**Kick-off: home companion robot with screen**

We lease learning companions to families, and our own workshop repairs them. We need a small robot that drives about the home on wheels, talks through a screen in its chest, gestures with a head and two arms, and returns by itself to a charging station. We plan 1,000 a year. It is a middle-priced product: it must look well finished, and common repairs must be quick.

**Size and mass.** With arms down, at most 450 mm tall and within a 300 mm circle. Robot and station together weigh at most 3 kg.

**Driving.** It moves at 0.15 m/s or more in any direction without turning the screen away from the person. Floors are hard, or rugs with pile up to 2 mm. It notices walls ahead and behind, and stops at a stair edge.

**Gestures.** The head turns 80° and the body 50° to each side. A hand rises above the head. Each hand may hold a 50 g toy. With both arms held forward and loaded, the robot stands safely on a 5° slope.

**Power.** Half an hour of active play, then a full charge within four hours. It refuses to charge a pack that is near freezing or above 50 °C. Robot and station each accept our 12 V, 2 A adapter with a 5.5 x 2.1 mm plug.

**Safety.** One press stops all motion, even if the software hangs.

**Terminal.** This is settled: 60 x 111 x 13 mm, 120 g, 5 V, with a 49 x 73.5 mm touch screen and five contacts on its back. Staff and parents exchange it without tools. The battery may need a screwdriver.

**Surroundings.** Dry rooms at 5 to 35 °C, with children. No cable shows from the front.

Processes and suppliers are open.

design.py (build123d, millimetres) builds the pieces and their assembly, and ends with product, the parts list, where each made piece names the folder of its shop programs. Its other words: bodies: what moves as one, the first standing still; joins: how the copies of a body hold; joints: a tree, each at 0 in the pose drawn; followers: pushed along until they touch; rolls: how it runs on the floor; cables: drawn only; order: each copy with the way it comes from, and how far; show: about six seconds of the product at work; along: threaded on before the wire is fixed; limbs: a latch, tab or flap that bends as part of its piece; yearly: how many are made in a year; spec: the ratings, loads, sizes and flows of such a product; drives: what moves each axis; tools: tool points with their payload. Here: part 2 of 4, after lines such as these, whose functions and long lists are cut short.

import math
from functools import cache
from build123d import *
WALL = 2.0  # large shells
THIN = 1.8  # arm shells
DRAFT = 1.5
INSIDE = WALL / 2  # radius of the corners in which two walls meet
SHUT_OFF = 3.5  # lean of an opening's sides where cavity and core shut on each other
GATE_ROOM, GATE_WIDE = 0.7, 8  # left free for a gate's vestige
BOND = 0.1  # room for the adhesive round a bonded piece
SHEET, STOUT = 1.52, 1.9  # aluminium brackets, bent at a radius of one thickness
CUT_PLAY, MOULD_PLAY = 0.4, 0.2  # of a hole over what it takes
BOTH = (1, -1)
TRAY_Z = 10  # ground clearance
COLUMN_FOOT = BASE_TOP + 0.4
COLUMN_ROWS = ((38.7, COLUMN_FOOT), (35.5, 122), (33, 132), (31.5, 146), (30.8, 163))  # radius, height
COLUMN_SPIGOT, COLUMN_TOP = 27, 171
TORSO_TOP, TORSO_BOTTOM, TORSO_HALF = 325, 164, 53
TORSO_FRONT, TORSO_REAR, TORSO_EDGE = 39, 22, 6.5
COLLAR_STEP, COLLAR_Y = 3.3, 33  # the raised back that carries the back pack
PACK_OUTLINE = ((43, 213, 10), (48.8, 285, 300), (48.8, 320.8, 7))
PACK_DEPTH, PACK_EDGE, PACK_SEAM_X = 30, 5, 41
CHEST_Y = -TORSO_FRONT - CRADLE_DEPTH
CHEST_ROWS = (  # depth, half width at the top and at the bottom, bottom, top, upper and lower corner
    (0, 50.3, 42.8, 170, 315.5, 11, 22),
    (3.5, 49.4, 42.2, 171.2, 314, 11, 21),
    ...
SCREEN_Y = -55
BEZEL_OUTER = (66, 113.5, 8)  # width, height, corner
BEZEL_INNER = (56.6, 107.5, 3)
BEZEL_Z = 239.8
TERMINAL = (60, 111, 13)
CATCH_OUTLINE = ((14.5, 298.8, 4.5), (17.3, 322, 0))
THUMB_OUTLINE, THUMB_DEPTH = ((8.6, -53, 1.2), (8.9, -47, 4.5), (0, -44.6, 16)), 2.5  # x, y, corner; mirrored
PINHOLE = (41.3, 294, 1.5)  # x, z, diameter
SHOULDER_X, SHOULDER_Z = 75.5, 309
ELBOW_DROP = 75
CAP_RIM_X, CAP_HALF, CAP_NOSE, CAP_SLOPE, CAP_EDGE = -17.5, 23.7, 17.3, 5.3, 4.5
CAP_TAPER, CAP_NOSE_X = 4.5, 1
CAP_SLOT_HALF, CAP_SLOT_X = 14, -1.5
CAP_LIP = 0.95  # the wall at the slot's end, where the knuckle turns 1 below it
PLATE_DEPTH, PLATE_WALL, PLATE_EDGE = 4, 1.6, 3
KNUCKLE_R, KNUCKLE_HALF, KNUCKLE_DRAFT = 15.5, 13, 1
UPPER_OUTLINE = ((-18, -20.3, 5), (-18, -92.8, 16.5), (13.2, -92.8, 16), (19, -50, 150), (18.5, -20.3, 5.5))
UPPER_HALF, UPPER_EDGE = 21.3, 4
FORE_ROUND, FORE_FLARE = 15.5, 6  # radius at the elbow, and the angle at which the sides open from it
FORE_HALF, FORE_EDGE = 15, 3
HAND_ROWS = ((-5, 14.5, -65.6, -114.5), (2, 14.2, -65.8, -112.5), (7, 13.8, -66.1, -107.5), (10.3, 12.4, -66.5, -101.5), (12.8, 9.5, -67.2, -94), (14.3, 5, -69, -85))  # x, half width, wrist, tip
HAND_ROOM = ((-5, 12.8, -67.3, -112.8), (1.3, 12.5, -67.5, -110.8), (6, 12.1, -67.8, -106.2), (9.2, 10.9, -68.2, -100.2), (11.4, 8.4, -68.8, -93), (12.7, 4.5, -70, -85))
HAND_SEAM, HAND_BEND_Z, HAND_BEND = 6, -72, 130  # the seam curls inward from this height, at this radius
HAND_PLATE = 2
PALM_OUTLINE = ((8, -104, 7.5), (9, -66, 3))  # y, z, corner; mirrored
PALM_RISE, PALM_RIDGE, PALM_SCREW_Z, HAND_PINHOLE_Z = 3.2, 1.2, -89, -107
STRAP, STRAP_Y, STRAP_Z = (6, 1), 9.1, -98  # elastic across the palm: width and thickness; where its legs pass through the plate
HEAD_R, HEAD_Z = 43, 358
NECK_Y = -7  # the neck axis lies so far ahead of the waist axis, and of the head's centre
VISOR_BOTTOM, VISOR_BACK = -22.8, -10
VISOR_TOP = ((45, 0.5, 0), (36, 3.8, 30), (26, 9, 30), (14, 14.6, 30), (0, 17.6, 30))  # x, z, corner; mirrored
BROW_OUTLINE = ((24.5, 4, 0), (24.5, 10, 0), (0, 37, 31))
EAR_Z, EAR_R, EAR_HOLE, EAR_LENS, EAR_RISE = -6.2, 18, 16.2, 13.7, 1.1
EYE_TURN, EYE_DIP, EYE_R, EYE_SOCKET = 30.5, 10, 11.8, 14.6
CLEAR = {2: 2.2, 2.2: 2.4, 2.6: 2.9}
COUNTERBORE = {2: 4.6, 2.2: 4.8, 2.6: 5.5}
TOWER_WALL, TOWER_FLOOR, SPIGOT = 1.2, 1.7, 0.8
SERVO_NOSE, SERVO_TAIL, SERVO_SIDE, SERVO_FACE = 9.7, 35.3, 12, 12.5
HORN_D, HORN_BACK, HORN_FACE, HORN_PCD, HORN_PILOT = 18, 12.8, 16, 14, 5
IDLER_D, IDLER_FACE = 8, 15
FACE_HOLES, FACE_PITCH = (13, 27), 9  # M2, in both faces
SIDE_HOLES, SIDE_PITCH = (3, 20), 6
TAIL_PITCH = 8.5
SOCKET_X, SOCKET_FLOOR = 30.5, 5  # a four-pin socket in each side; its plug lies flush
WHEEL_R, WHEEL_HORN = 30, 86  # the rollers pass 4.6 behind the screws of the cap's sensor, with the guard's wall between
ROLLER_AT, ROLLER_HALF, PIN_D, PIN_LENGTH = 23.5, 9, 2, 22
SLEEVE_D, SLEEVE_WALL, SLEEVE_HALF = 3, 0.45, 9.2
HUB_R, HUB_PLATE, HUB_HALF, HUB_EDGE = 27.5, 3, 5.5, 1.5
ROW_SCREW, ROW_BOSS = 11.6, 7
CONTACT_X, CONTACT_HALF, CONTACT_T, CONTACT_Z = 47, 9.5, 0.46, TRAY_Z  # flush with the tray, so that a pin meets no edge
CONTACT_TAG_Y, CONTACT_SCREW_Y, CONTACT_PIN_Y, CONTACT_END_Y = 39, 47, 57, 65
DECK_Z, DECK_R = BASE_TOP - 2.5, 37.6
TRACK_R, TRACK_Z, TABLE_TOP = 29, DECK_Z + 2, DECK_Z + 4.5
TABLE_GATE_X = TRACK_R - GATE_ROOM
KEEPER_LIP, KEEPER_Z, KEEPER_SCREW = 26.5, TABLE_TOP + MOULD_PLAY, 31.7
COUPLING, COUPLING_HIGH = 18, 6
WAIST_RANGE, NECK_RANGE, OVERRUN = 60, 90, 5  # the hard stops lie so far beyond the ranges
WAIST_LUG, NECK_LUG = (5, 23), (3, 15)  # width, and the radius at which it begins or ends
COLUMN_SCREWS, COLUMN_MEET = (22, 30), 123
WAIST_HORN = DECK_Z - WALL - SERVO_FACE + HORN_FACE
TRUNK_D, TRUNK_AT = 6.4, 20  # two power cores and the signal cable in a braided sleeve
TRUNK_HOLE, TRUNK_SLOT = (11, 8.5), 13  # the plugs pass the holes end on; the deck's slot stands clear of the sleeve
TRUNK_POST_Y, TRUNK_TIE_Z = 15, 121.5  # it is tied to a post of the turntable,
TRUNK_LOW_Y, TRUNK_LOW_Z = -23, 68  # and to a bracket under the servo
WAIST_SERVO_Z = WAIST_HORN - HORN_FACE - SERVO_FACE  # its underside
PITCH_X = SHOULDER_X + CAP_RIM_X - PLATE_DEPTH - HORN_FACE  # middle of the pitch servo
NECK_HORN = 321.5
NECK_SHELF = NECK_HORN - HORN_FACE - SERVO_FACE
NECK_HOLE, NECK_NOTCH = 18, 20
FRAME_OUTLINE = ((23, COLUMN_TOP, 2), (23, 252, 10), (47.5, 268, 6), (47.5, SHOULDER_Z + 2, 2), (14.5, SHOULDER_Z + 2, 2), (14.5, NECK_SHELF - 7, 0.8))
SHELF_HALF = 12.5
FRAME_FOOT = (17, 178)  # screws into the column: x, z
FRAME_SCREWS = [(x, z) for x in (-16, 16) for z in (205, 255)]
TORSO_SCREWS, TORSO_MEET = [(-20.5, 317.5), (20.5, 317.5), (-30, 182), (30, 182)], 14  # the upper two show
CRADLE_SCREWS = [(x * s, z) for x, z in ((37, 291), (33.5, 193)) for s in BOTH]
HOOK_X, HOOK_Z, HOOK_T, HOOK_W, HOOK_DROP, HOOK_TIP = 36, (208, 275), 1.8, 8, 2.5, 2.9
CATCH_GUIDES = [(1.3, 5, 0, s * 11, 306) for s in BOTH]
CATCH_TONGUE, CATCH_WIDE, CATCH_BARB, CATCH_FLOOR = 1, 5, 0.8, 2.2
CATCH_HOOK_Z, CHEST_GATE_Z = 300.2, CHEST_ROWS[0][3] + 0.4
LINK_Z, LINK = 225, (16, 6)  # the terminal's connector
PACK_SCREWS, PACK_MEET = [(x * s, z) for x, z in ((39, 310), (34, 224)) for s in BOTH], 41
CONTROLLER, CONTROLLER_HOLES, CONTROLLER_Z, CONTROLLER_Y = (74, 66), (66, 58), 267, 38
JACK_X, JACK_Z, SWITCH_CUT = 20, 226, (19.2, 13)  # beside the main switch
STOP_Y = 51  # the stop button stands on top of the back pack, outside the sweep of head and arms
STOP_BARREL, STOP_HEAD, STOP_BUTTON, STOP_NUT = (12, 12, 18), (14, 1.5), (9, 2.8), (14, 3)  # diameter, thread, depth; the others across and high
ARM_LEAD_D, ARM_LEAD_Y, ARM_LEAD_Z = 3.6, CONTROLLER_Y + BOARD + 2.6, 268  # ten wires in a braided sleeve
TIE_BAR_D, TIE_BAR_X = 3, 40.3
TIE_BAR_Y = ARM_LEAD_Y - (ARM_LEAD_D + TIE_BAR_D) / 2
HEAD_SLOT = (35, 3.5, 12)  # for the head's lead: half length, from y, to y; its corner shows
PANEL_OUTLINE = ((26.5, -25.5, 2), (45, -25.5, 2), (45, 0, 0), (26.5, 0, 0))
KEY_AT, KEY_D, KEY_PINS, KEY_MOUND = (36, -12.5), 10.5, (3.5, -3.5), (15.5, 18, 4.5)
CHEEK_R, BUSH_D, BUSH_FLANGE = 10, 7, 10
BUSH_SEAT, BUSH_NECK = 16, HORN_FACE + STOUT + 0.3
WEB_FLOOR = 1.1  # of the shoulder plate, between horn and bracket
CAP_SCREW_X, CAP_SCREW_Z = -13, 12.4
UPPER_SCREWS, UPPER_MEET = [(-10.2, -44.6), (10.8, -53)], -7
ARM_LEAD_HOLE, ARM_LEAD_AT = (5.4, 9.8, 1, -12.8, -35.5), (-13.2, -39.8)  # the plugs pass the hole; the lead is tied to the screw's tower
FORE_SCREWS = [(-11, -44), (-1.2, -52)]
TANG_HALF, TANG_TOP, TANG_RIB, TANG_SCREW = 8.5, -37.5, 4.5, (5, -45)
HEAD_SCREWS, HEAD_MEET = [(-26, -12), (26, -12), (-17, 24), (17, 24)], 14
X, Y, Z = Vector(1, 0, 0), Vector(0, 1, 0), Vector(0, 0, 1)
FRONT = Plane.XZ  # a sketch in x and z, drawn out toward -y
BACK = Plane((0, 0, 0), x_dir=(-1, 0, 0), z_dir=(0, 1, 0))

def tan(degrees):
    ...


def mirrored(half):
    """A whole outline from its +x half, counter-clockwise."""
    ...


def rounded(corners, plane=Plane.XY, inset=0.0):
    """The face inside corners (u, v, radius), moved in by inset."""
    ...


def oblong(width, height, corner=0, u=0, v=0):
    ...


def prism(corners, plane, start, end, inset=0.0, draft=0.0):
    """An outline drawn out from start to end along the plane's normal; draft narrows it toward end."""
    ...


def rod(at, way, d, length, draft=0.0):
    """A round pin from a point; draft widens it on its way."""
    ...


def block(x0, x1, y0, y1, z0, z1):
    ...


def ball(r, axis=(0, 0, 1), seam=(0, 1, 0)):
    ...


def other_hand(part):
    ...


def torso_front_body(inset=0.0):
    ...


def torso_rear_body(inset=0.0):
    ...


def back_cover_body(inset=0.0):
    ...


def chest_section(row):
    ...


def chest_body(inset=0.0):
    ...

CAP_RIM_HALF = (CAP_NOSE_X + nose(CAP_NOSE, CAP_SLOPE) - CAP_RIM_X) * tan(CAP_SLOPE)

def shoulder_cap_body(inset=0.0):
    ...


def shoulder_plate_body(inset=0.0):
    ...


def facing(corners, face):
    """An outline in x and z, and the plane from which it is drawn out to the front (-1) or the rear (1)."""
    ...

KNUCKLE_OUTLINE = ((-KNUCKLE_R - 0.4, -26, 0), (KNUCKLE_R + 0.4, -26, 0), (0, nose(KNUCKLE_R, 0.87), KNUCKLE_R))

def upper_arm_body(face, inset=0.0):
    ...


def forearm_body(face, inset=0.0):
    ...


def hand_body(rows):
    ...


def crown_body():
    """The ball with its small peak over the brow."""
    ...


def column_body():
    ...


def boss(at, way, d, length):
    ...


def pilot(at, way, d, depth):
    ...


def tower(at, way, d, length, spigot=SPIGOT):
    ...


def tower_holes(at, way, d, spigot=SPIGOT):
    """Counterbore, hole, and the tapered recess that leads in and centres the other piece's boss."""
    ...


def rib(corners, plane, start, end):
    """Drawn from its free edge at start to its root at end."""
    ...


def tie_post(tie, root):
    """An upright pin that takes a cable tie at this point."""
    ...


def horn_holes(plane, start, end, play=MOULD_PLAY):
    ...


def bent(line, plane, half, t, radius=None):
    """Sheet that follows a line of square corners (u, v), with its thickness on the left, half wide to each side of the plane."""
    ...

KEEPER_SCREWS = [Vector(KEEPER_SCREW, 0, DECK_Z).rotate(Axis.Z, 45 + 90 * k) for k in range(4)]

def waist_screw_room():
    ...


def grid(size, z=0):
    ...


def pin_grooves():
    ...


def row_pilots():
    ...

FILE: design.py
def make_hub_plate():
    """Two are screwed face to face, a quarter turn apart, to make a row. The screws' bosses centre the other row, and meet its bosses or screws unless it stands half a roller on."""
    with BuildPart() as hub:
        add(rod((0, 0, 0), Z, 2 * HUB_R, HUB_PLATE))
        chamfer(hub.faces().sort_by(Axis.Z)[-1].edges(), HUB_EDGE)
        with BuildSketch():
            with PolarLocations(2 * ROLLER_AT - WHEEL_R - 0.5 + 10, 4, 45):
                RectangleRounded(20, 2 * SLEEVE_HALF + 0.4, 1.5)
        extrude(amount=HUB_PLATE, mode=Mode.SUBTRACT)
        with BuildSketch(Plane.XY.offset(HUB_PLATE)):
            Circle(HORN_D / 2 + 0.3)
            Rectangle(4, 2 * ROW_SCREW)
        extrude(amount=HUB_HALF - HUB_PLATE)
        add([boss((0, s * ROW_SCREW, ROW_BOSS), -Z, 2.2, ROW_BOSS - HUB_PLATE) for s in BOTH])
        add([*pin_grooves(), *row_pilots(), *(rod((s * ROW_SCREW, 0, 0), Z, CLEAR[2.2], HUB_PLATE) for s in BOTH)], mode=Mode.SUBTRACT)
        with Locations((0, 0, HUB_HALF)):
            Hole((HORN_PILOT + MOULD_PLAY) / 2)
            with PolarLocations(HORN_PCD / 2, 8):
                Hole(CLEAR[2] / 2)
    return hub.part


def make_roller_sleeve():  # the roller is moulded on it, and it turns on the pin
    with BuildPart() as sleeve:
        with BuildSketch():
            Circle(SLEEVE_D / 2)
            Circle(SLEEVE_D / 2 - SLEEVE_WALL, mode=Mode.SUBTRACT)
        extrude(amount=SLEEVE_HALF, both=True)
    return sleeve.part


def make_roller():
    end = math.sqrt(WHEEL_R**2 - ROLLER_HALF**2) - ROLLER_AT
    with BuildPart() as roller:
        with BuildSketch(Plane.XZ):
            with BuildLine():
                ThreePointArc((end, -ROLLER_HALF), (WHEEL_R - ROLLER_AT, 0), (end, ROLLER_HALF))
                Polyline((end, ROLLER_HALF), (SLEEVE_D / 2, ROLLER_HALF), (SLEEVE_D / 2, -ROLLER_HALF), (end, -ROLLER_HALF))
            make_face()
        revolve(axis=Axis.Z)
    return roller.part


def make_charging_contact():
    tag, shoulder = CONTACT_TAG_Y - CONTACT_T, CONTACT_TAG_Y + 4
    with BuildPart() as contact:
        add(bent(((tag, TRAY_Z + 9), (tag, CONTACT_Z), (CONTACT_END_Y + 1, CONTACT_Z)), Plane.YZ, CONTACT_HALF + 2, CONTACT_T, 1))
        add(prism(mirrored(((2.4, tag - 1, 0), (2.4, shoulder, 0.6), (CONTACT_HALF, shoulder, 1.5), (CONTACT_HALF, CONTACT_END_Y, 1))), Plane.XY, 0, 30), mode=Mode.INTERSECT)
        add([rod((0, CONTACT_SCREW_Y, CONTACT_Z), Z, 2.2 + CUT_PLAY, CONTACT_T), rod((0, tag, TRAY_Z + 6.5), Y, 1.6, CONTACT_T)], mode=Mode.SUBTRACT)
    return contact.part


# ================================================================ waist
def make_waist_coupling():
    """A square cup on the horn. It turns the turntable but floats in it, so that the servo gives only torque."""
    top = WAIST_HORN + COUPLING_HIGH
    with BuildPart() as coupling:
        add(prism(oblong(COUPLING, COUPLING, 2), Plane.XY, top, WAIST_HORN, 0, 0.6))
        add(prism(oblong(COUPLING - 3.2, COUPLING - 3.2, 1), Plane.XY, top, WAIST_HORN + WALL, 0, 0.6), mode=Mode.SUBTRACT)
        add(horn_holes(Plane.XY, WAIST_HORN, WAIST_HORN + WALL), mode=Mode.SUBTRACT)
    return coupling.part


def coupling_socket():
    size = COUPLING + MOULD_PLAY
    grooves = [oblong(size + 2 * GATE_ROOM, GATE_WIDE - 2, 0.5), oblong(GATE_WIDE - 2, size + 2 * GATE_ROOM, 0.5)]  # the coupling's gate lies in one of them
    return [*(prism(outline, Plane.XY, WAIST_HORN + COUPLING_HIGH, TRACK_Z, 0, -0.6) for outline in (oblong(size, size, 2), *grooves)), prism(oblong(size + 1, size + 1, 2.5), Plane.XY, TRACK_Z, TRACK_Z + 0.5, 0, 45)]


def column_spots():
    return grid(COLUMN_SCREWS, COLUMN_MEET)


def make_turntable():
    """It carries the column, and runs between the deck's track and the keeper's lip, which take weight, tilt and lift."""
    width, inner = WAIST_LUG
    with BuildPart() as table:
        add(rod((0, 0, TRACK_Z), Z, 2 * TRACK_R - MOULD_PLAY, TABLE_TOP - TRACK_Z))
        chamfer(table.faces().sort_by(Axis.Z)[-1].edges(), 0.4)
        split(bisect_by=Plane((TABLE_GATE_X, 0, TRACK_Z), z_dir=(1, 0, tan(DRAFT))), keep=Keep.BOTTOM)  # a flat keeps the gate clear of the keeper
        add(prism(oblong(COUPLING + 2 * WALL, COUPLING + 2 * WALL, 2 + WALL), Plane.XY, WAIST_HORN + COUPLING_HIGH, TABLE_TOP, 0, -1))
        add([boss(at, -Z, 2.6, COLUMN_MEET - TABLE_TOP) for at in column_spots()])
        add(block(-width / 2, width / 2, -inner, 0.5 - KEEPER_LIP, TABLE_TOP, KEEPER_Z + WALL))  # stop lug
        add(tie_post((0, TRUNK_POST_Y, TRUNK_TIE_Z), TABLE_TOP))
        hole = oblong(*TRUNK_HOLE, 2, 0, TRUNK_AT + (TRUNK_HOLE[1] - TRUNK_D) / 2)
        add([*coupling_socket(), *(pilot(at, -Z, 2.6, 7.5) for at in column_spots()), prism(hole, Plane.XY, TRACK_Z, TABLE_TOP)], mode=Mode.SUBTRACT)
    return table.part


def trunk_bracket_spots():
    return [Vector(-FACE_PITCH, -h, WAIST_SERVO_Z - SHEET) for h in FACE_HOLES]


def make_trunk_bracket():
    """It hangs under the waist servo. The trunk's tie passes through its window and round the bar below it, so that no pull reaches the plugs."""
    face, low, window = TRUNK_D / 2 + SHEET, TRUNK_LOW_Z - TIE_BAR_D / 2, 4
    front, rear, edge = -FACE_HOLES[1] - 4, 4 - FACE_HOLES[0], TRUNK_LOW_Y + window
    with BuildPart() as bracket:
        add(bent(((face, low - 1), (face, WAIST_SERVO_Z), (-SERVO_SIDE - 1, WAIST_SERVO_Z)), FRONT, 40, SHEET))
        add(prism(((front, low, 2), (edge, low, 2), (edge, low + 7, 2), (rear, low + 10, 2), (rear, DECK_Z, 0), (front, DECK_Z, 0)), Plane.YZ, -20, 20), mode=Mode.INTERSECT)
        fillet(bracket.edges().filter_by(Axis.Z).group_by(Axis.X)[0], 2)
        add(prism(oblong(window, window, 0.5, TRUNK_LOW_Y, low + TIE_BAR_D + window / 2), Plane.YZ, 0, face), mode=Mode.SUBTRACT)
        add([rod(at, Z, 2 + CUT_PLAY, SHEET) for at in trunk_bracket_spots()], mode=Mode.SUBTRACT)
    return bracket.part


def keeper_bore():
    return rod((0, 0, KEEPER_Z), -Z, 2 * TRACK_R + MOULD_PLAY, KEEPER_Z - DECK_Z, 0.6)


def make_keeper_ring():
    (width, inner), top = WAIST_LUG, KEEPER_Z + WALL
    with BuildPart() as keeper:
        add(rod((0, 0, top), -Z, 2 * (TRACK_R + WALL), top - DECK_Z, 1))
        add([boss((at.X, at.Y, top), -Z, 2.2, top - DECK_Z) for at in KEEPER_SCREWS])
        add([keeper_bore(), rod((0, 0, DECK_Z), Z, 2 * KEEPER_LIP, top - DECK_Z), *waist_screw_room(), *(pilot(at, Z, 2.2, 5.4) for at in KEEPER_SCREWS)], mode=Mode.SUBTRACT)
        add([block(s * width / 2, s * 1.5 * width, -inner, -KEEPER_LIP - 0.5, KEEPER_Z, top).rotate(Axis.Z, s * (WAIST_RANGE + OVERRUN)) for s in BOTH])  # stops for the turntable's lug
    return keeper.part


def column_pilots(face):
    return [pilot((s * FRAME_FOOT[0], face * SERVO_SIDE, FRAME_FOOT[1]), Y * -face, 2.6, 9) for s in BOTH]


def make_waist_column():
    deck, shoulder = COLUMN_TOP - WALL, COLUMN_ROWS[-1][1] - WALL
    with BuildPart() as column:
        add(column_body())
        with BuildSketch(Plane.XZ):  # the room inside
            with BuildLine():
                inside = [*((r - WALL, z) for r, z in COLUMN_ROWS[:-1]), (COLUMN_ROWS[-1][0] - WALL, shoulder)]
                Spline(*inside)
                Polyline(inside[-1], (COLUMN_SPIGOT - WALL, shoulder), (COLUMN_SPIGOT - WALL - 0.2, deck), (0, deck), (0, COLUMN_FOOT), inside[0])
            make_face()
        revolve(axis=Axis.Z, mode=Mode.SUBTRACT)
        add([tower(at, -Z, 2.6, deck - COLUMN_MEET) for at in column_spots()])
        add([hole for at in column_spots() for hole in tower_holes(at, -Z, 2.6)], mode=Mode.SUBTRACT)
        add([prism(oblong(5.6, 2 * SERVO_SIDE, 0, s * FRAME_FOOT[0]), Plane.XY, COLUMN_TOP, FRAME_FOOT[1] + 3, 0, 0.6) for s in BOTH])  # the frame's seats
        add([*column_pilots(1), *column_pilots(-1), prism(oblong(*TRUNK_HOLE, 2, 0, TRUNK_AT - 0.8), Plane.XY, deck, COLUMN_TOP)], mode=Mode.SUBTRACT)
    return column.part


# ================================================================ torso
def shelf_end(face):
    return NECK_Y + FACE_HOLES[face > 0] + 4


def frame_plate(face):
    """The front (-1) or rear (1) plate, with a shelf for the neck servo."""
    y = face * (SERVO_SIDE + STOUT / 2) - STOUT / 2
    with BuildPart() as plate:
        add(prism(mirrored(FRAME_OUTLINE), FRONT, -y - STOUT, -y))
        add(bent(((shelf_end(face), NECK_SHELF), (y, NECK_SHELF), (y, FRAME_OUTLINE[-1][1] - 1)), Plane.YZ, SHELF_HALF, STOUT))
        with BuildSketch(FRONT.offset(-y)):
            with Locations(*[(s * (PITCH_X + t * SIDE_PITCH), SHOULDER_Z - h) for s in BOTH for t in BOTH for h in SIDE_HOLES]):
                Circle((2 + CUT_PLAY) / 2)
            with Locations(*[(s * FRAME_FOOT[0], FRAME_FOOT[1]) for s in BOTH]):
                Circle((2.6 + CUT_PLAY) / 2)
            with Locations(*[(s * PITCH_X, SHOULDER_Z - SOCKET_X) for s in BOTH]):
                RectangleRounded(13, 12, 3)
            with Locations((0, 230)):
                RectangleRounded(18, 60, 6)
            with Locations(*FRAME_SCREWS):  # the front shell's screws, and their driver's way through the rear plate
                Circle((2.6 + CUT_PLAY) / 2 if face < 0 else 3)
        extrude(amount=-STOUT, mode=Mode.SUBTRACT)
        add([rod((s * FACE_PITCH, NECK_Y + FACE_HOLES[face > 0], NECK_SHELF), -Z, 2 + CUT_PLAY, STOUT) for s in BOTH], mode=Mode.SUBTRACT)
        if face < 0:  # the servo's idler boss centres in this slot
            add(prism(mirrored((((IDLER_D + CUT_PLAY) / 2, -20, 0), ((IDLER_D + CUT_PLAY) / 2, NECK_Y + (IDLER_D + CUT_PLAY) / 2, 3.9))), Plane.XY, FRAME_OUTLINE[-1][1], NECK_SHELF), mode=Mode.SUBTRACT)
    return plate.part


def make_front_frame_plate():
    return frame_plate(-1)


def make_rear_frame_plate():
    return frame_plate(1)


NECK_TOP = NECK_HORN - HORN_FACE + SERVO_FACE  # of the servo's case


def make_neck_stop():  # the head bracket's lug meets its two ends
    width, reach = NECK_LUG
    with BuildPart() as stop:
        with BuildSketch(Plane((0, NECK_Y, NECK_TOP))):
            add(rounded(mirrored(((reach + 0.5, 0, 0), (reach + 0.5, 11, 3), (SERVO_SIDE - 0.5, FACE_HOLES[0] + 4, 3)))))
            Circle(HORN_D / 2 + 1, mode=Mode.SUBTRACT)
            for s in BOTH:
                Rectangle(width, 4 * reach, rotation=s * (NECK_RANGE + OVERRUN), mode=Mode.SUBTRACT)
            with Locations(*[(s * FACE_PITCH, FACE_HOLES[0]) for s in BOTH]):
                Circle((2 + CUT_PLAY) / 2, mode=Mode.SUBTRACT)
        extrude(amount=STOUT)
    return stop.part


TOP_FRONT = Plane((0, 0, TORSO_TOP), x_dir=(1, 0, 0), z_dir=(0, -tan(DRAFT), 1))  # the front shell's top face


def top_openings(face):
    neck = rod((0, NECK_Y, TORSO_TOP - WALL - 0.9), Z, 2 * NECK_HOLE, 40)
    if face > 0:
        half, near, far = HEAD_SLOT
        slots = (oblong(2 * half, far - near, 0.8, 0, (near + far) / 2), oblong(2 * NECK_NOTCH, 2 * near + 2))  # the second lies under the head
        return [neck, *(prism(slot, Plane.XY, TORSO_TOP - WALL - 0.9, TORSO_TOP + 40) for slot in slots)]
    panel = (*PANEL_OUTLINE[:2], *((x, 2, 0) for x, _, _ in PANEL_OUTLINE[2:]))
    return [neck, *(prism(tuple((s * x, y, r) for x, y, r in panel), Plane.XY, TORSO_TOP - WALL - 0.9, TORSO_TOP + 40) for s in BOTH)]


def torso_collars():
    """Both shells close round the column and the two horns."""
    return [rod((0, 0, TORSO_BOTTOM - 1), Z, 2 * COLUMN_SPIGOT + 0.6, 9), *(rod((s * (TORSO_HALF - 3), 0, SHOULDER_Z), X * s, HORN_D + 0.5, 4) for s in BOTH)]


def servo_relief(plane):
    """The side walls are thinned beside the tails of the pitch servos."""
    return prism(oblong(2 * (PITCH_X + SERVO_FACE + 0.65), SERVO_TAIL + 1, 0, 0, SHOULDER_Z - SERVO_TAIL / 2), plane, 0, SERVO_SIDE + 0.3, 0, 0.6)


def hook_slots(play, drop):
    """For the chest cover's four hooks, which come in HOOK_DROP high, and for the catch's tongue, which the barb bends down."""
    cover = [oblong(HOOK_T + play, HOOK_W + play + drop, 0, s * HOOK_X, z + HOOK_DROP + 0.1 - drop / 2) for s in BOTH for z in HOOK_Z]
    high = CATCH_TONGUE + CATCH_BARB + play
    return [*cover, oblong(CATCH_WIDE + play, high + drop / 2, 0, 0, CATCH_HOOK_Z + CATCH_TONGUE + play / 4 - high / 2 + drop / 4)]


def front_towers():
    return [(x, TORSO_MEET, z) for x, z in TORSO_SCREWS]


def cradle_pilots():
    return [pilot((x, -TORSO_FRONT, z), Y, 2.6, 7.5) for x, z in CRADLE_SCREWS]


def make_torso_front():
    seats = [(x, -SERVO_SIDE - STOUT, z) for x, z in FRAME_SCREWS]  # on the frame
    with BuildPart() as room:
        add([torso_front_body(WALL), servo_relief(FRONT)])
        add([tower(at, Y, 2.6, 56) for at in front_towers()], mode=Mode.SUBTRACT)
        add([boss(at, -Y, 2.6, 26) for at in seats], mode=Mode.SUBTRACT)
        add([rib(oblong(5, 6, 0, x, z + 4), FRONT, 0, TORSO_FRONT) for x, z in TORSO_SCREWS[:2]], mode=Mode.SUBTRACT)
        add([boss((x, 9 - TORSO_FRONT, z), -Y, 2.6, 9) for x, z in CRADLE_SCREWS], mode=Mode.SUBTRACT)
    with BuildPart() as shell:
        add(torso_front_body())
        add(room.part, mode=Mode.SUBTRACT)
        add([tower(at, Y, 2.6, TORSO_MEET) for at in front_towers()])
        add([*(hole for at in front_towers() for hole in tower_holes(at, Y, 2.6)), *(pilot(at, -Y, 2.6, 8) for at in seats)], mode=Mode.SUBTRACT)
        add([*top_openings(-1), *torso_collars(), *cradle_pilots()], mode=Mode.SUBTRACT)
        add([prism(slot, FRONT, TORSO_FRONT - WALL, TORSO_FRONT) for slot in (*hook_slots(1.6, HOOK_DROP), oblong(LINK[0] + 3, LINK[1] + 3, 1, 0, LINK_Z))], mode=Mode.SUBTRACT)
    return shell.part


def controller_spots():
    return [Vector(p.X, CONTROLLER_Y, CONTROLLER_Z + p.Y) for p in grid(CONTROLLER_HOLES)]


def rear_pilots():
    return [*(pilot((x, PACK_MEET, z), -Y, 2.6, 8.5) for x, z in PACK_SCREWS), *(pilot(at, -Y, 2.2, 5.8) for at in controller_spots())]


def tie_windows():
    """Under each bar to which an arm's lead is tied."""
    return [prism(oblong(2.8, TIE_BAR_D + 2, 0, s * TIE_BAR_X, ARM_LEAD_Z), BACK, TIE_BAR_Y, COLLAR_Y - WALL - 1, 0, -SHUT_OFF) for s in BOTH]


def make_torso_rear():
    with BuildPart() as room:
        add([torso_rear_body(WALL), servo_relief(BACK)])
        add([boss((x, TORSO_MEET, z), Y, 2.6, COLLAR_Y) for x, z in TORSO_SCREWS], mode=Mode.SUBTRACT)
    with BuildPart() as shell:
        add(torso_rear_body())
        add(room.part, mode=Mode.SUBTRACT)
        add([boss((x, PACK_MEET, z), -Y, 2.6, PACK_MEET - COLLAR_Y) for x, z in PACK_SCREWS])
        add([boss(at, -Y, 2.2, CONTROLLER_Y - COLLAR_Y) for at in controller_spots()])
        add([*(pilot((x, TORSO_MEET, z), Y, 2.6, COLLAR_Y - WALL - TORSO_MEET) for x, z in TORSO_SCREWS), *rear_pilots()], mode=Mode.SUBTRACT)
        add([prism(oblong(5.6, TIE_BAR_D + 0.4, 0, s * TIE_BAR_X, ARM_LEAD_Z), BACK, TIE_BAR_Y, COLLAR_Y, 0, -SHUT_OFF) for s in BOTH])  # posts and bars for the ties
        add([*top_openings(1), *torso_collars(), *tie_windows()], mode=Mode.SUBTRACT)
        add([rod((s * TIE_BAR_X - 2.5, TIE_BAR_Y, ARM_LEAD_Z), X, TIE_BAR_D, 5) for s in BOTH])
        add([prism(slot, BACK, COLLAR_Y - WALL, COLLAR_Y) for slot in (oblong(62, 10, 3, 0, 307.5), oblong(44, 13, 3, 0, 225))], mode=Mode.SUBTRACT)  # for the leads
        add(prism(oblong(GATE_WIDE, 4, 1, 0, PACK_OUTLINE[0][1] + WALL / 2), BACK, COLLAR_Y, COLLAR_Y - GATE_ROOM, 0, DRAFT), mode=Mode.SUBTRACT)  # room for the back cover's gate
    return shell.part


def pack_seams():
    with BuildPart() as seams:
        add([prism(oblong(0.8, 12, 0, s * PACK_SEAM_X, PACK_OUTLINE[-1][1]), BACK, COLLAR_Y, COLLAR_Y + PACK_DEPTH + 1) for s in BOTH])
        add(back_cover_body(0.4), mode=Mode.SUBTRACT)
    return seams.part


STOP_PLACE = Plane((0, STOP_Y, PACK_OUTLINE[-1][1] - (STOP_Y - COLLAR_Y) * tan(DRAFT)), x_dir=X, z_dir=(0, tan(DRAFT), 1)).location


def stop_hole():
    return rod(STOP_PLACE.position - Z * (WALL + 0.5), Z, STOP_BARREL[0] + MOULD_PLAY, 30)


def arm_lead_notches():
    deep, low, high, lean = 13, ARM_LEAD_Z - 5, ARM_LEAD_Z + 2, 14 * tan(SHUT_OFF)
    outline = ((COLLAR_Y - 1, low - lean, 0), (COLLAR_Y + deep, low, 2), (COLLAR_Y + deep, high, 2), (COLLAR_Y - 1, high + lean, 0))
    return [prism(outline, Plane.YZ, s * 43, s * 50) for s in BOTH]


def make_back_cover():
    spots, back = [(x, PACK_MEET, z) for x, z in PACK_SCREWS], COLLAR_Y + PACK_DEPTH
    with BuildPart() as room:
        add(back_cover_body(WALL))
        add([tower(at, -Y, 2.6, PACK_DEPTH) for at in spots], mode=Mode.SUBTRACT)
    with BuildPart() as cover:
        add(back_cover_body())
        add([room.part, pack_seams()], mode=Mode.SUBTRACT)
        add([hole for at in spots for hole in tower_holes(at, -Y, 2.6)], mode=Mode.SUBTRACT)
        with BuildSketch(BACK.offset(back)):  # vents, the charging jack and the main switch
            with Locations((0, CONTROLLER_Z + 8)), GridLocations(30, 6, 2, 7):
                SlotOverall(24, 2)
            with Locations((-JACK_X, JACK_Z)):
                Circle((8 + MOULD_PLAY) / 2)
            with Locations((0, JACK_Z)):
                Rectangle(*SWITCH_CUT)
        extrude(amount=-WALL, mode=Mode.SUBTRACT)
        add(stop_hole(), mode=Mode.SUBTRACT)
        add(arm_lead_notches(), mode=Mode.SUBTRACT)
    return cover.part


def make_cradle():
    outline, floor = chest_section(CHEST_ROWS[0]), TORSO_FRONT + WALL
    across, high = TERMINAL[0] / 2 + 1, TERMINAL[1] / 2 + 1
    with BuildPart() as cradle:
        add(prism(outline, FRONT, -CHEST_Y, TORSO_FRONT, 0, DRAFT))
        add(prism(outline, FRONT, floor, -CHEST_Y, WALL), mode=Mode.SUBTRACT)
        fences = [oblong(1.3, 46, 0, s * across, BEZEL_Z) for s in BOTH] + [oblong(12, 1.3, 0, s * 17, BEZEL_Z + t * high) for s in BOTH for t in BOTH]
        add([rib(fence, FRONT, floor + 5, floor) for fence in fences])  # round the terminal
        add([prism(oblong(*guide), FRONT, TORSO_FRONT, floor, -MOULD_PLAY / 2) for guide in CATCH_GUIDES], mode=Mode.SUBTRACT)
        add([prism(slot, FRONT, TORSO_FRONT, floor) for slot in (*hook_slots(0.4, 0), oblong(LINK[0] + 2 * BOND, LINK[1] + 2 * BOND, 0, 0, LINK_Z))], mode=Mode.SUBTRACT)
        add([rod((x, -TORSO_FRONT, z), -Y, CLEAR[2.6], WALL) for x, z in CRADLE_SCREWS], mode=Mode.SUBTRACT)
    return cradle.part

def hook_notches(reach=HOOK_T):
    """The cradle's floor slides into them; the chamfer draws the cover in."""
    low, front, back = -HOOK_W / 2, -TORSO_FRONT - WALL - 0.2, 0.1 - TORSO_FRONT
    notch = ((front, low - 1), (back + 0.6, low - 1), (back + 0.6, low), (back, low + 0.6), (back, low + HOOK_DROP), (front, low + HOOK_DROP))
    return {s: [prism(tuple((y, z + up, 0) for y, up in notch), Plane.YZ, s * (HOOK_X - HOOK_T), s * (HOOK_X + reach)) for z in HOOK_Z] for s in BOTH}


def cover_hooks():
    """Bayonet hooks: the cover is set on high and slid down, and the catch then keeps it from rising."""
    with BuildPart() as hooks:
        add([rib(oblong(HOOK_T, HOOK_W, 0, s * HOOK_X, z), FRONT, TORSO_FRONT - HOOK_TIP, 57) for s in BOTH for z in HOOK_Z])
        add([notch for side in hook_notches().values() for notch in side], mode=Mode.SUBTRACT)
    return hooks.part


def catch_notch(inset=0.0, draft=0.0):
    return prism(mirrored(CATCH_OUTLINE), FRONT, TORSO_FRONT, 62, inset, draft)


def bezel():
    front = CHEST_ROWS[-1][0] - CHEST_Y
    lip = Solid.make_loft([rounded(oblong(*size, 0, BEZEL_Z), FRONT.offset(y)).outer_wire() for size, y in ((BEZEL_INNER, 0.9 - SCREEN_Y), (BEZEL_OUTER, front))], ruled=True)
    return [lip, prism(oblong(*BEZEL_INNER, 0, BEZEL_Z), FRONT, -1 - SCREEN_Y, 0.9 - SCREEN_Y)]


@cache
def chest_room():
    with BuildPart() as room:
        add(chest_body(WALL))
        split(bisect_by=FRONT.offset(0.05 - SCREEN_Y), keep=Keep.BOTTOM)
    return room.part


def make_chest_cover():
    x, z, d = PINHOLE
    with BuildPart() as room:
        add(chest_room())
        fillet(room.faces().sort_by(Axis.Y)[0].edges(), INSIDE)
        add(cover_hooks(), mode=Mode.SUBTRACT)
    with BuildPart() as tips:
        add(cover_hooks())
        split(bisect_by=FRONT.offset(-CHEST_Y), keep=Keep.BOTTOM)
    with BuildPart() as cover:
        add(chest_body())
        add(room.part, mode=Mode.SUBTRACT)
        add(tips.part)
        split(bisect_by=Plane((0, CHEST_Y, CHEST_GATE_Z), z_dir=(0, tan(DRAFT), 1)))  # a flat for the gate
        add([*bezel(), catch_notch(), *(rod((s * x, CHEST_Y - 1, z), -Y, d, 15) for s in BOTH)], mode=Mode.SUBTRACT)
    return cover.part


def thumb_pocket():
    """Sunk from above, so that the thumb pulls on its straight front wall."""
    with BuildPart() as pocket:
        add(prism(mirrored(THUMB_OUTLINE), Plane.XY, CATCH_HOOK_Z, 330, 0.1, -0.6))
        add(Pos(Z=-THUMB_DEPTH) * chest_body(), mode=Mode.SUBTRACT)
    return pocket.part


def catch_tongue():
    """A leaf whose barb lies behind the cradle's floor; a pull of about 10 N draws it out over its 45 degree back."""
    y, top = -TORSO_FRONT, CATCH_HOOK_Z + CATCH_TONGUE
    profile = ((-57, CATCH_HOOK_Z - 0.25), (y + HOOK_TIP, CATCH_HOOK_Z), (y + HOOK_TIP, top - 0.2), (y + CATCH_BARB + 0.4, top + CATCH_BARB), (y + CATCH_BARB - 0.1, top + CATCH_BARB), (y - 0.1, top), (y - WALL - 0.2, top), (CHEST_Y + 0.2, top + CATCH_BARB), (-57, top + CATCH_BARB + 0.2))
    with BuildPart() as tongue:
        add(prism(tuple((u, v, 0) for u, v in profile), Plane.YZ, -CATCH_WIDE, CATCH_WIDE))
        add(rib(oblong(CATCH_WIDE, 10, 0, 0, top), FRONT, TORSO_FRONT - HOOK_TIP, 57), mode=Mode.INTERSECT)
    return tongue.part


def make_catch():
    """It locks the chest cover: its guides stand in the cradle, and the cover's notch bears on it. A thumb draws it forward, and the cover then slides up and off."""
    tongues = [catch_tongue(), *(rib(oblong(*guide), FRONT, TORSO_FRONT + 0.3, 57) for guide in CATCH_GUIDES)]
    with BuildPart() as room:
        add(Pos(Z=-CATCH_FLOOR) * chest_room())
        add(tongues, mode=Mode.SUBTRACT)
    with BuildPart() as tips:
        add(tongues)
        split(bisect_by=FRONT.offset(-CHEST_Y), keep=Keep.BOTTOM)
    with BuildPart() as catch:
        add(chest_body())
        add(catch_notch(MOULD_PLAY, 0.6), mode=Mode.INTERSECT)
        add([room.part, thumb_pocket()], mode=Mode.SUBTRACT)
        add(tips.part)
    return catch.part


def make_left_key_panel():
    with BuildPart() as panel:
        add(prism(PANEL_OUTLINE, Plane.XY, -WALL - 0.1, 0, 0.1))
        add(prism(((PANEL_OUTLINE[0][0] - 1.8, -28, 2), (44.9, -28, 0), (44.9, -0.1, 0), (PANEL_OUTLINE[0][0] - 1.8, -0.1, 0)), Plane.XY, -WALL - 1.1, -WALL - 0.03))  # flange
        extrude(rounded(oblong(*KEY_MOUND, *KEY_AT)), amount=2, taper=10)
        fillet(panel.faces().sort_by(Axis.Z)[-1].edges(), 1)
        add([rod((*KEY_AT, -4), Z, KEY_D, 7), rod((*KEY_AT, -4), Z, KEY_D + 2.4, 2.5)], mode=Mode.SUBTRACT)
    return panel.part


def make_right_key_panel():
    return other_hand(make_left_key_panel())


# ================================================================ arms
def fork(web, length, t, waist=None):
    """A U bracket along z, its web's far face at web: a slot for the horn's pilot in front, a bore for the idler bush behind."""
    out, end, slot = HORN_FACE + t, web - length, (HORN_PILOT + CUT_PLAY) / 2
    neck = ((waist, end + 13, 4), (waist, web - 5, 1.5), (TAIL_PITCH + 3, web - 5, 1), (TAIL_PITCH + 3, web + 1, 0)) if waist else ((CHEEK_R, web + 1, 0),)
    with BuildPart() as bracket:
        add(bent(((out, end - 12), (out, web), (-out, web), (-out, end - 12)), Plane.YZ, 15, t))
        add(prism(mirrored(((CHEEK_R, end - CHEEK_R, 9), *([(CHEEK_R, end + 6, 4)] if waist else []), *neck)), FRONT, -20, 20), mode=Mode.INTERSECT)
        add([*horn_holes(Plane((0, 0, end), x_dir=X, z_dir=-Y), HORN_FACE, out, CUT_PLAY), rod((0, HORN_FACE, end), Y, BUSH_D + CUT_PLAY, t)], mode=Mode.SUBTRACT)
        add(prism(mirrored(((slot + 0.7, end - 11, 0), (slot, end - 8, 0), (slot, end, 0))), FRONT, HORN_FACE, out), mode=Mode.SUBTRACT)
        add([rod((a * TAIL_PITCH, b * TAIL_PITCH, web), -Z, 2 + CUT_PLAY, t) for a in BOTH for b in BOTH] if waist else horn_holes(Plane.XY, web - t, web, CUT_PLAY), mode=Mode.SUBTRACT)
    return bracket.part


SHOULDER_WEB = PLATE_DEPTH - WEB_FLOOR - CAP_RIM_X


def make_shoulder_bracket():
    return fork(SHOULDER_WEB, SHOULDER_WEB, STOUT)


def make_elbow_bracket():
    return fork(-SERVO_TAIL, ELBOW_DROP - SERVO_TAIL, SHEET, 6)


def make_idler_bush():
    spigot, top = (HORN_PILOT - MOULD_PLAY) / 2, BUSH_NECK + 0.8
    with BuildPart() as bush:
        with BuildSketch(Plane.XZ):
            Polygon((CLEAR[2] / 2, IDLER_FACE - 1), (spigot - 0.3, IDLER_FACE - 1), (spigot, IDLER_FACE - 0.7), (spigot, IDLER_FACE), (BUSH_D / 2 - 0.3, IDLER_FACE), (BUSH_D / 2, IDLER_FACE + 0.3), (BUSH_D / 2, BUSH_NECK),
                    (BUSH_FLANGE / 2, BUSH_NECK), (BUSH_FLANGE / 2, top), (2.2, top), (2.2, BUSH_SEAT), (CLEAR[2] / 2, BUSH_SEAT), align=None)
        revolve(axis=Axis.Z)
    return bush.part


def cap_slot():
    with BuildPart() as slot:
        add(prism(mirrored(((CAP_SLOT_HALF + 0.6, -25, 0), (CAP_SLOT_HALF - 0.2, 25, 0))), Plane((0, 0, 0), x_dir=Y, z_dir=Z), -25, 25))
        add(block(CAP_SLOT_X, -30, -20, 20, -12, 30), mode=Mode.SUBTRACT)
    return slot.part


def knuckle_relief():
    """Room for the knuckle under the cap's top: it thins the wall toward the slot's end."""
    half, top = CAP_SLOT_HALF + 0.5, CAP_RIM_HALF - (CAP_SLOT_X - CAP_RIM_X) * tan(CAP_SLOPE) - CAP_LIP
    return prism(mirrored(((half, 0, 0), (half, top, 0))), Plane.YZ, CAP_SLOT_X, CAP_RIM_X, 0, -DRAFT)


def cap_face_y(x):
    return CAP_HALF - (x - CAP_RIM_X) * tan(CAP_TAPER)


def cap_screw_spots():
    return [Vector(CAP_SCREW_X, cap_face_y(CAP_SCREW_X), s * CAP_SCREW_Z) for s in BOTH]


def cap_holes():
    return [rod(at + Y * 30, -Y, CLEAR[2.2], 30 + THIN + 0.3) for at in cap_screw_spots()]


def cap_spot_faces():
    return [rod(at - Y * 0.2, Y, 4.6, 30) for at in cap_screw_spots()]


@cache
def make_left_shoulder_cap():
    with BuildPart() as cap:
        add(shoulder_cap_body())
        add([shoulder_cap_body(THIN), cap_slot()], mode=Mode.SUBTRACT)
        add([knuckle_relief(), *cap_holes(), *cap_spot_faces()], mode=Mode.SUBTRACT)
    return cap.part


def make_right_shoulder_cap():
    return other_hand(make_left_shoulder_cap())


def lug_pilots(face):
    return [pilot((at.X, face * (at.Y - THIN + 1), at.Z), Y * -face, 2.2, 8) for at in cap_screw_spots()]


def make_shoulder_plate():
    with BuildPart() as plate:
        add(shoulder_plate_body())
        add(shoulder_plate_body(PLATE_WALL), mode=Mode.SUBTRACT)
        floor, end = CAP_RIM_X - PLATE_DEPTH + PLATE_WALL - 0.5, CAP_SCREW_X + 2.6
        add(prism(oblong(32.8, 2 * CHEEK_R + CUT_PLAY), Plane.YZ, -SHOULDER_WEB, CAP_RIM_X), mode=Mode.SUBTRACT)  # clocks the bracket
        lug = ((floor, 16.6, 0), (end, 16.7, 0), (end, cap_face_y(end) - THIN - 0.06, 0), (CAP_RIM_X, CAP_HALF - THIN - 0.06, 0), (CAP_RIM_X, CAP_HALF - 1, 0), (floor + 1, CAP_HALF - 1.6, 0), (floor, CAP_HALF - 3, 0))
        with BuildPart(mode=Mode.PRIVATE) as one:  # lugs that centre the cap and take its screws
            add(prism(lug, Plane.XY, -5, 5))
            add(prism(oblong(60, 4.5), Plane.YZ, floor, end, 0, 0.6), mode=Mode.INTERSECT)
        add([(Pos(Z=s * CAP_SCREW_Z) * one.part).rotate(Axis.X, a) for s in BOTH for a in (0, 180)])
        add([*horn_holes(Plane.YZ, CAP_RIM_X - PLATE_DEPTH, -SHOULDER_WEB), *lug_pilots(1), *lug_pilots(-1)], mode=Mode.SUBTRACT)
    return plate.part


def elbow_relief(face):
    """Room for the forearm, which folds inward."""
    r, slope = FORE_ROUND + 1.5, tan(FORE_FLARE + 10)
    corners = ((-22, r / math.cos(math.atan(slope)) + 22 * slope, 0), (-22, -25, 0), (25, -25, 0), (25, 6, 0), (r * 0.6, r * 0.87, 0))
    return prism(*facing(tuple((x, z - ELBOW_DROP, c) for x, z, c in corners), face), FORE_HALF + 1, -1, 0.3, -SHUT_OFF)


def upper_towers():
    return [((x, UPPER_MEET, z), 2.2, SPIGOT) for x, z in UPPER_SCREWS] + [((s * FACE_PITCH, SERVO_FACE, -FACE_HOLES[1]), 2, 0) for s in BOTH]


def knuckle_overhang():
    """The front shell carries the whole knuckle, which reaches back over the rear shell."""
    with BuildPart() as band:
        extrude(rounded(KNUCKLE_OUTLINE, BACK), amount=KNUCKLE_HALF, taper=KNUCKLE_DRAFT)
        extrude(rounded(KNUCKLE_OUTLINE, BACK, THIN), amount=KNUCKLE_HALF, taper=-KNUCKLE_DRAFT, mode=Mode.SUBTRACT)
        split(bisect_by=Plane((0, 0, UPPER_OUTLINE[0][1] + 0.1), z_dir=(0, -tan(0.6), 1)))
    return band.part


@cache
def upper_arm_shell(face):
    with BuildPart() as room:
        add(upper_arm_body(face, THIN))
        if face < 0:
            add([boss((x, UPPER_MEET, z), -Y, 2.2, UPPER_HALF) for x, z in UPPER_SCREWS], mode=Mode.SUBTRACT)
            add([rib(oblong(7, 1.1, 0, x + math.copysign(4.5, x), z), FRONT, 2 - UPPER_MEET, UPPER_HALF) for x, z in UPPER_SCREWS], mode=Mode.SUBTRACT)
        else:
            add([tower(at, -Y, d, UPPER_HALF - UPPER_MEET, spigot) for at, d, spigot in upper_towers()], mode=Mode.SUBTRACT)
            add([rib(oblong(5, 6, 0, s * FACE_PITCH, 4 - FACE_HOLES[1]), FRONT, -KNUCKLE_HALF - 0.5, -UPPER_HALF) for s in BOTH], mode=Mode.SUBTRACT)
    with BuildPart() as shell:
        add(upper_arm_body(face))
        add([room.part, elbow_relief(face)], mode=Mode.SUBTRACT)
        if face < 0:
            add(knuckle_overhang())
            add([pilot((x, UPPER_MEET, z), -Y, 2.2, UPPER_HALF - THIN + UPPER_MEET) for x, z in UPPER_SCREWS], mode=Mode.SUBTRACT)
        else:
            add([tower((x, UPPER_MEET, z), -Y, 2.2, -UPPER_MEET) for x, z in UPPER_SCREWS])
            add([hole for at, d, spigot in upper_towers() for hole in tower_holes(at, -Y, d, spigot)], mode=Mode.SUBTRACT)
            add(prism(oblong(*ARM_LEAD_HOLE), FRONT, 3 - UPPER_HALF, -UPPER_HALF - 1), mode=Mode.SUBTRACT)
    return shell.part


def make_left_upper_arm_front():
    return upper_arm_shell(-1)


def make_left_upper_arm_rear():
    return upper_arm_shell(1)


def make_right_upper_arm_front():
    return other_hand(upper_arm_shell(-1))


def make_right_upper_arm_rear():
    return other_hand(upper_arm_shell(1))


def forearm_notches():
    """Two that hold the hand's tang, and one for the lead from the upper arm; all open to the seam."""
    def notch(x0, x1, half, z0, z1, lean=0.2):
        return prism(((x0, -half, 0.5), (x1, -half, 0.5), (x1 + lean, 0, 0), (x1, half, 0.5), (x0, half, 0.5), (x0 - lean, 0, 0)), Plane.XY, z0, z1)
    back, half = HAND_SEAM - HAND_PLATE - 0.1, TANG_HALF + 0.2
    return [notch(back, HAND_SEAM + TANG_RIB + 0.1, half, -70, -58, half * tan(SHUT_OFF)), notch(back, HAND_SEAM + 0.1, half, TANG_TOP - 4, TANG_TOP), prism(((-21, -9, 0), (7, 0, 0), (7, 20, 0), (-21, 20, 0)), FRONT, -3, 3)]


@cache
def forearm_shell(face):
    with BuildPart() as room:
        add(forearm_body(face, THIN))
        if face < 0:
            add([boss((x, 0, z), -Y, 2.2, FORE_HALF) for x, z in FORE_SCREWS], mode=Mode.SUBTRACT)
        else:
            add([tower((x, 0, z), -Y, 2.2, FORE_HALF) for x, z in FORE_SCREWS], mode=Mode.SUBTRACT)
        add([rod((s * FACE_PITCH, face * SERVO_FACE, -h), Y * face, 5, 2) for s in BOTH for h in FACE_HOLES], mode=Mode.SUBTRACT)  # pads for the servo
        add(rib(oblong(12.5, 1.3, 0, HAND_SEAM - 0.8, TANG_TOP - 2), FRONT, -face * 4, -face * FORE_HALF), mode=Mode.SUBTRACT)  # bulkhead for the tang's end
    with BuildPart() as shell:
        add(forearm_body(face))
        add([room.part, *forearm_notches(), rod((0, face * SERVO_FACE, 0), Y * face, HORN_D + 1.5 if face < 0 else IDLER_D + 0.3, 3)], mode=Mode.SUBTRACT)
        if face < 0:
            add([pilot((x, 0, z), -Y, 2.2, FORE_HALF - THIN) for x, z in FORE_SCREWS], mode=Mode.SUBTRACT)
        else:
            add([tower((x, 0, z), -Y, 2.2, 0) for x, z in FORE_SCREWS])
            add([hole for x, z in FORE_SCREWS for hole in tower_holes((x, 0, z), -Y, 2.2)], mode=Mode.SUBTRACT)
            add([rod((s * FACE_PITCH, SERVO_FACE + y, -FACE_HOLES[1]), Y, d, 3) for s in BOTH for y, d in ((0, CLEAR[2]), (WALL, COUNTERBORE[2]))], mode=Mode.SUBTRACT)
    return shell.part


def make_left_forearm_front():
    return forearm_shell(-1)


def make_left_forearm_rear():
    return forearm_shell(1)


def make_right_forearm_front():
    return other_hand(forearm_shell(-1))


def make_right_forearm_rear():
    return other_hand(forearm_shell(1))


def make_hand_bracket():
    with BuildPart() as bracket:
        with BuildSketch(Plane.YZ.offset(SERVO_SIDE)):
            with Locations((0, (TANG_SCREW[1] - SIDE_HOLES[1]) / 2)):
                RectangleRounded(2 * SIDE_PITCH + 6.4, -TANG_SCREW[1] - SIDE_HOLES[1] + 8, 2.5)
            with Locations(*[(s * SIDE_PITCH, -SIDE_HOLES[1]) for s in BOTH]):
                Circle((2 + CUT_PLAY) / 2, mode=Mode.SUBTRACT)
            with Locations(*[(s * TANG_SCREW[0], TANG_SCREW[1]) for s in BOTH]):
                Circle((2.2 + CUT_PLAY) / 2, mode=Mode.SUBTRACT)
            with Locations((0, -SOCKET_X - 2.5)):
                RectangleRounded(11, 13, 1.5, mode=Mode.SUBTRACT)
        extrude(amount=SHEET)
    return bracket.part


def palm_side(depth=0.0):
    """All that lies on the palm's side of the hand's seam, or so much further in."""
    x, r = HAND_SEAM - depth, HAND_BEND - depth
    knee = HAND_BEND_Z - r * tan(15)
    return prism(((x, -30, 0), (-40, -30, 0), (-40, knee - 45, 0), (x - 45 * tan(30), knee - 45, 0), (x, knee, r)), FRONT, -25, 25)


def palm_x(z, depth):
    return HAND_SEAM - HAND_BEND + math.sqrt((HAND_BEND - depth) ** 2 - (z - HAND_BEND_Z) ** 2)


HAND_PEG_Z, PALM_SEAT = -81, 1.4
PALM_KEY_Z, PALM_KEY_SEAT, PALM_KEY, PALM_STROKE = -73, 10.9, (6, 3.5, 4.3), 0.25  # a tactile switch 6 x 6 x 4.3
PALM_SKIN, PALM_HINGE, PALM_LIFT = 1, 3.5, 0.7  # the palm bends beside its screw, and its wrist end stands clear of the plate
HAND_GATE = (HAND_SEAM + TANG_RIB + 0.2, 0, -66)


def hand_notch():
    """For the tang's ribs and the palm sensor's lead."""
    return prism(oblong(2 * TANG_HALF + 0.6, 8, 0.5, 0, -67), Plane.YZ, HAND_GATE[0], 0, 0.2, -SHUT_OFF)


def make_hand_back():
    with BuildPart() as room:
        add(hand_body(HAND_ROOM))
        add([boss((0, 0, z), X, 2.2, 15) for z in (PALM_SCREW_Z, HAND_PEG_Z)], mode=Mode.SUBTRACT)
        add([prism(oblong(PALM_KEY[0], 9, 0, 0, PALM_KEY_Z + 0.3), Plane.YZ, PALM_KEY_SEAT, 15), prism(oblong(PALM_KEY[0], 1.1, 0, 0, PALM_KEY_Z - 3.65), Plane.YZ, PALM_KEY_SEAT - 1, 15)], mode=Mode.SUBTRACT)  # the switch's seat
    with BuildPart() as back:
        add(hand_body(HAND_ROWS))
        add([room.part, palm_side()], mode=Mode.SUBTRACT)
        add([pilot((0, 0, PALM_SCREW_Z), X, 2.2, 12.2), rod((0, 0, HAND_PEG_Z), X, 2 + MOULD_PLAY, 12.2), hand_notch()], mode=Mode.SUBTRACT)
        x, _, z = HAND_GATE
        add(block(x, x + 1.2, -2, 2, z - 1.8, z))  # a land for the gate
    return back.part


def tang_pilots():
    return [pilot((SERVO_SIDE, s * TANG_SCREW[0], TANG_SCREW[1]), -X, 2.2, 6.5) for s in BOTH]


def make_hand_plate():
    top = HAND_SEAM + TANG_RIB
    with BuildPart() as ribs:  # they stiffen the tang
        add([rib(oblong(1.5, 44, 0, s * (TANG_HALF - 0.9), -63), Plane.YZ, top, HAND_SEAM - 1) for s in BOTH])
        add(prism(((HAND_SEAM - 1, -41.5, 0), (top, -50, 0), (top, -70, 0), (HAND_SEAM - 1, -84, 0)), FRONT, -10, 10), mode=Mode.INTERSECT)
    with BuildPart() as plate:
        add(hand_body(HAND_ROWS))
        add(prism(mirrored(((TANG_HALF, -69, 0), (TANG_HALF, TANG_TOP, 1))), Plane.YZ, 0, 8))
        add(palm_side(), mode=Mode.INTERSECT)
        add(palm_side(HAND_PLATE), mode=Mode.SUBTRACT)
        add(ribs.part)
        add([boss((SERVO_SIDE, s * TANG_SCREW[0], TANG_SCREW[1]), -X, 2.2, SERVO_SIDE - HAND_SEAM) for s in BOTH])
        add(rod((HAND_SEAM - 1, 0, HAND_PEG_Z), X, 2, 3.5))
        add([prism(oblong(STRAP[1] + 2 * MOULD_PLAY, STRAP[0] + 1, 0.5, s * (STRAP_Y + MOULD_PLAY), STRAP_Z), Plane.YZ, -5, 8) for s in BOTH], mode=Mode.SUBTRACT)  # for the strap, which is drawn tight against their inner sides
        add([*tang_pilots(), rod((-5, 0, PALM_SCREW_Z), X, CLEAR[2.2], 15), rod((-5, 0, HAND_PINHOLE_Z), X, 1.5, 15), rod((-5, 0, -99), X, 2 + MOULD_PLAY, 15), rod((-5, 0, PALM_KEY_Z), X, 3.2, 15)], mode=Mode.SUBTRACT)
    return plate.part


def strap_loop(grow=0.0):
    """What the strap goes round, or with its thickness, all that its outside encloses as far as the plate's back."""
    with BuildPart() as loop:
        add(prism(oblong(2 * STRAP_Y - STRAP[1] + 2 * grow, STRAP[0] + (0 if grow else 2), 0, 0, STRAP_Z), Plane.YZ, -10, 10))
        add(palm_side(grow - STRAP[1]), mode=Mode.INTERSECT)
        add(palm_side(HAND_PLATE + PALM_RISE + grow), mode=Mode.SUBTRACT)
    return loop.part


def make_hand_strap():
    """It holds a toy to the fixed end of the palm. Its ends, which are knotted behind the plate, aren't drawn."""
    with BuildPart() as strap:
        add(strap_loop(STRAP[1]))
        add(strap_loop(), mode=Mode.SUBTRACT)
    return strap.part


def palm_relief():
    """Cut from the palm's back: the groove that leaves its hinge, and the gap that lets its wrist end sink."""
    root = PALM_SCREW_Z + PALM_HINGE
    with BuildPart() as groove:
        add(block(-5, 8, -11, 11, PALM_SCREW_Z, root))
        add([palm_side(HAND_PLATE + PALM_RISE - PALM_SKIN), rod((-5, 0, PALM_SCREW_Z), X, 5, 15)], mode=Mode.SUBTRACT)
    with BuildPart() as gap:
        add(block(-5, 8, -11, 11, root, PALM_OUTLINE[1][1] + 2))
        add(palm_side(HAND_PLATE + PALM_LIFT), mode=Mode.SUBTRACT)
    return [groove.part, gap.part]


def make_palm():
    with BuildPart() as ridge:
        add(prism(oblong(7, 19, 1.5, 0, PALM_OUTLINE[1][1] - 10), Plane.YZ, -10, 8))
        add(palm_side(HAND_PLATE + PALM_RISE + PALM_RIDGE), mode=Mode.SUBTRACT)
    with BuildPart() as palm:
        add(prism(mirrored(PALM_OUTLINE), Plane.YZ, 5, -6, 0, 4))
        add(palm_side(HAND_PLATE + PALM_RISE), mode=Mode.SUBTRACT)
        add(ridge.part)
        add(palm_side(HAND_PLATE), mode=Mode.INTERSECT)
        add(palm_relief(), mode=Mode.SUBTRACT)
        add([rod((palm_x(-99, HAND_PLATE) - 1, 0, -99), X, 2, 2.6), rod((PALM_KEY_SEAT - PALM_KEY[2], 0, PALM_KEY_Z), -X, 2.4, 4, 1)])  # peg, and the pin that presses the switch
        seat = palm_x(PALM_SCREW_Z, HAND_PLATE) - PALM_SEAT
        add([rod((seat, 0, PALM_SCREW_Z), -X, 5.4, 6, 8), rod((seat, 0, PALM_SCREW_Z), X, CLEAR[2.2], 3)], mode=Mode.SUBTRACT)
    return palm.part


# ================================================================ head
def visor_zone(inset=0.0):
    return prism(mirrored(((VISOR_TOP[0][0], VISOR_BOTTOM, 0), *VISOR_TOP)), FRONT, inset - VISOR_BACK, 50, inset, 0.8)


def visor_seat():
    """The lower shell's notch for the visor, with draft on its back."""
    return prism(((VISOR_BACK, VISOR_BOTTOM, 0), (VISOR_BACK + 1, 1, 0), (-60, 1, 0), (-60, VISOR_BOTTOM + (60 + VISOR_BACK) * tan(0.8), 0)), Plane.YZ, -60, 60)


def brow_zone(inset=0.0):
    return prism(mirrored(BROW_OUTLINE), FRONT, 15, 50, inset)


def ear_rod(side, r, start=33):
    return rod((side * start, 0, EAR_Z), X * side, 2 * r, 40)


def eye_plane(side):
    return Plane((0, 0, 0), x_dir=X, z_dir=-Y).rotated((EYE_DIP, 0, 0)).rotated((0, 0, side * EYE_TURN))


def crown_ears():
    """Clear of the rings, so that the crown lifts off."""
    return [ear_rod(s, EAR_R + 0.15, 31) for s in BOTH]


def make_crown():
    with BuildPart() as room:
        add(ball(HEAD_R - WALL))
        add([boss((x, y, HEAD_MEET), Z, 2.2, 25) for x, y in HEAD_SCREWS], mode=Mode.SUBTRACT)
    with BuildPart() as openings:
        add([visor_zone(), brow_zone()])
        add([rod((x, y, HEAD_MEET - 1), Z, 6, 25) for x, y in HEAD_SCREWS], mode=Mode.SUBTRACT)
    with BuildPart() as crown:
        add(crown_body())
        split(bisect_by=Plane.XY)
        add([room.part, openings.part, *crown_ears()], mode=Mode.SUBTRACT)
        add([pilot((x, y, HEAD_MEET), Z, 2.2, 13) for x, y in HEAD_SCREWS], mode=Mode.SUBTRACT)
    return crown.part
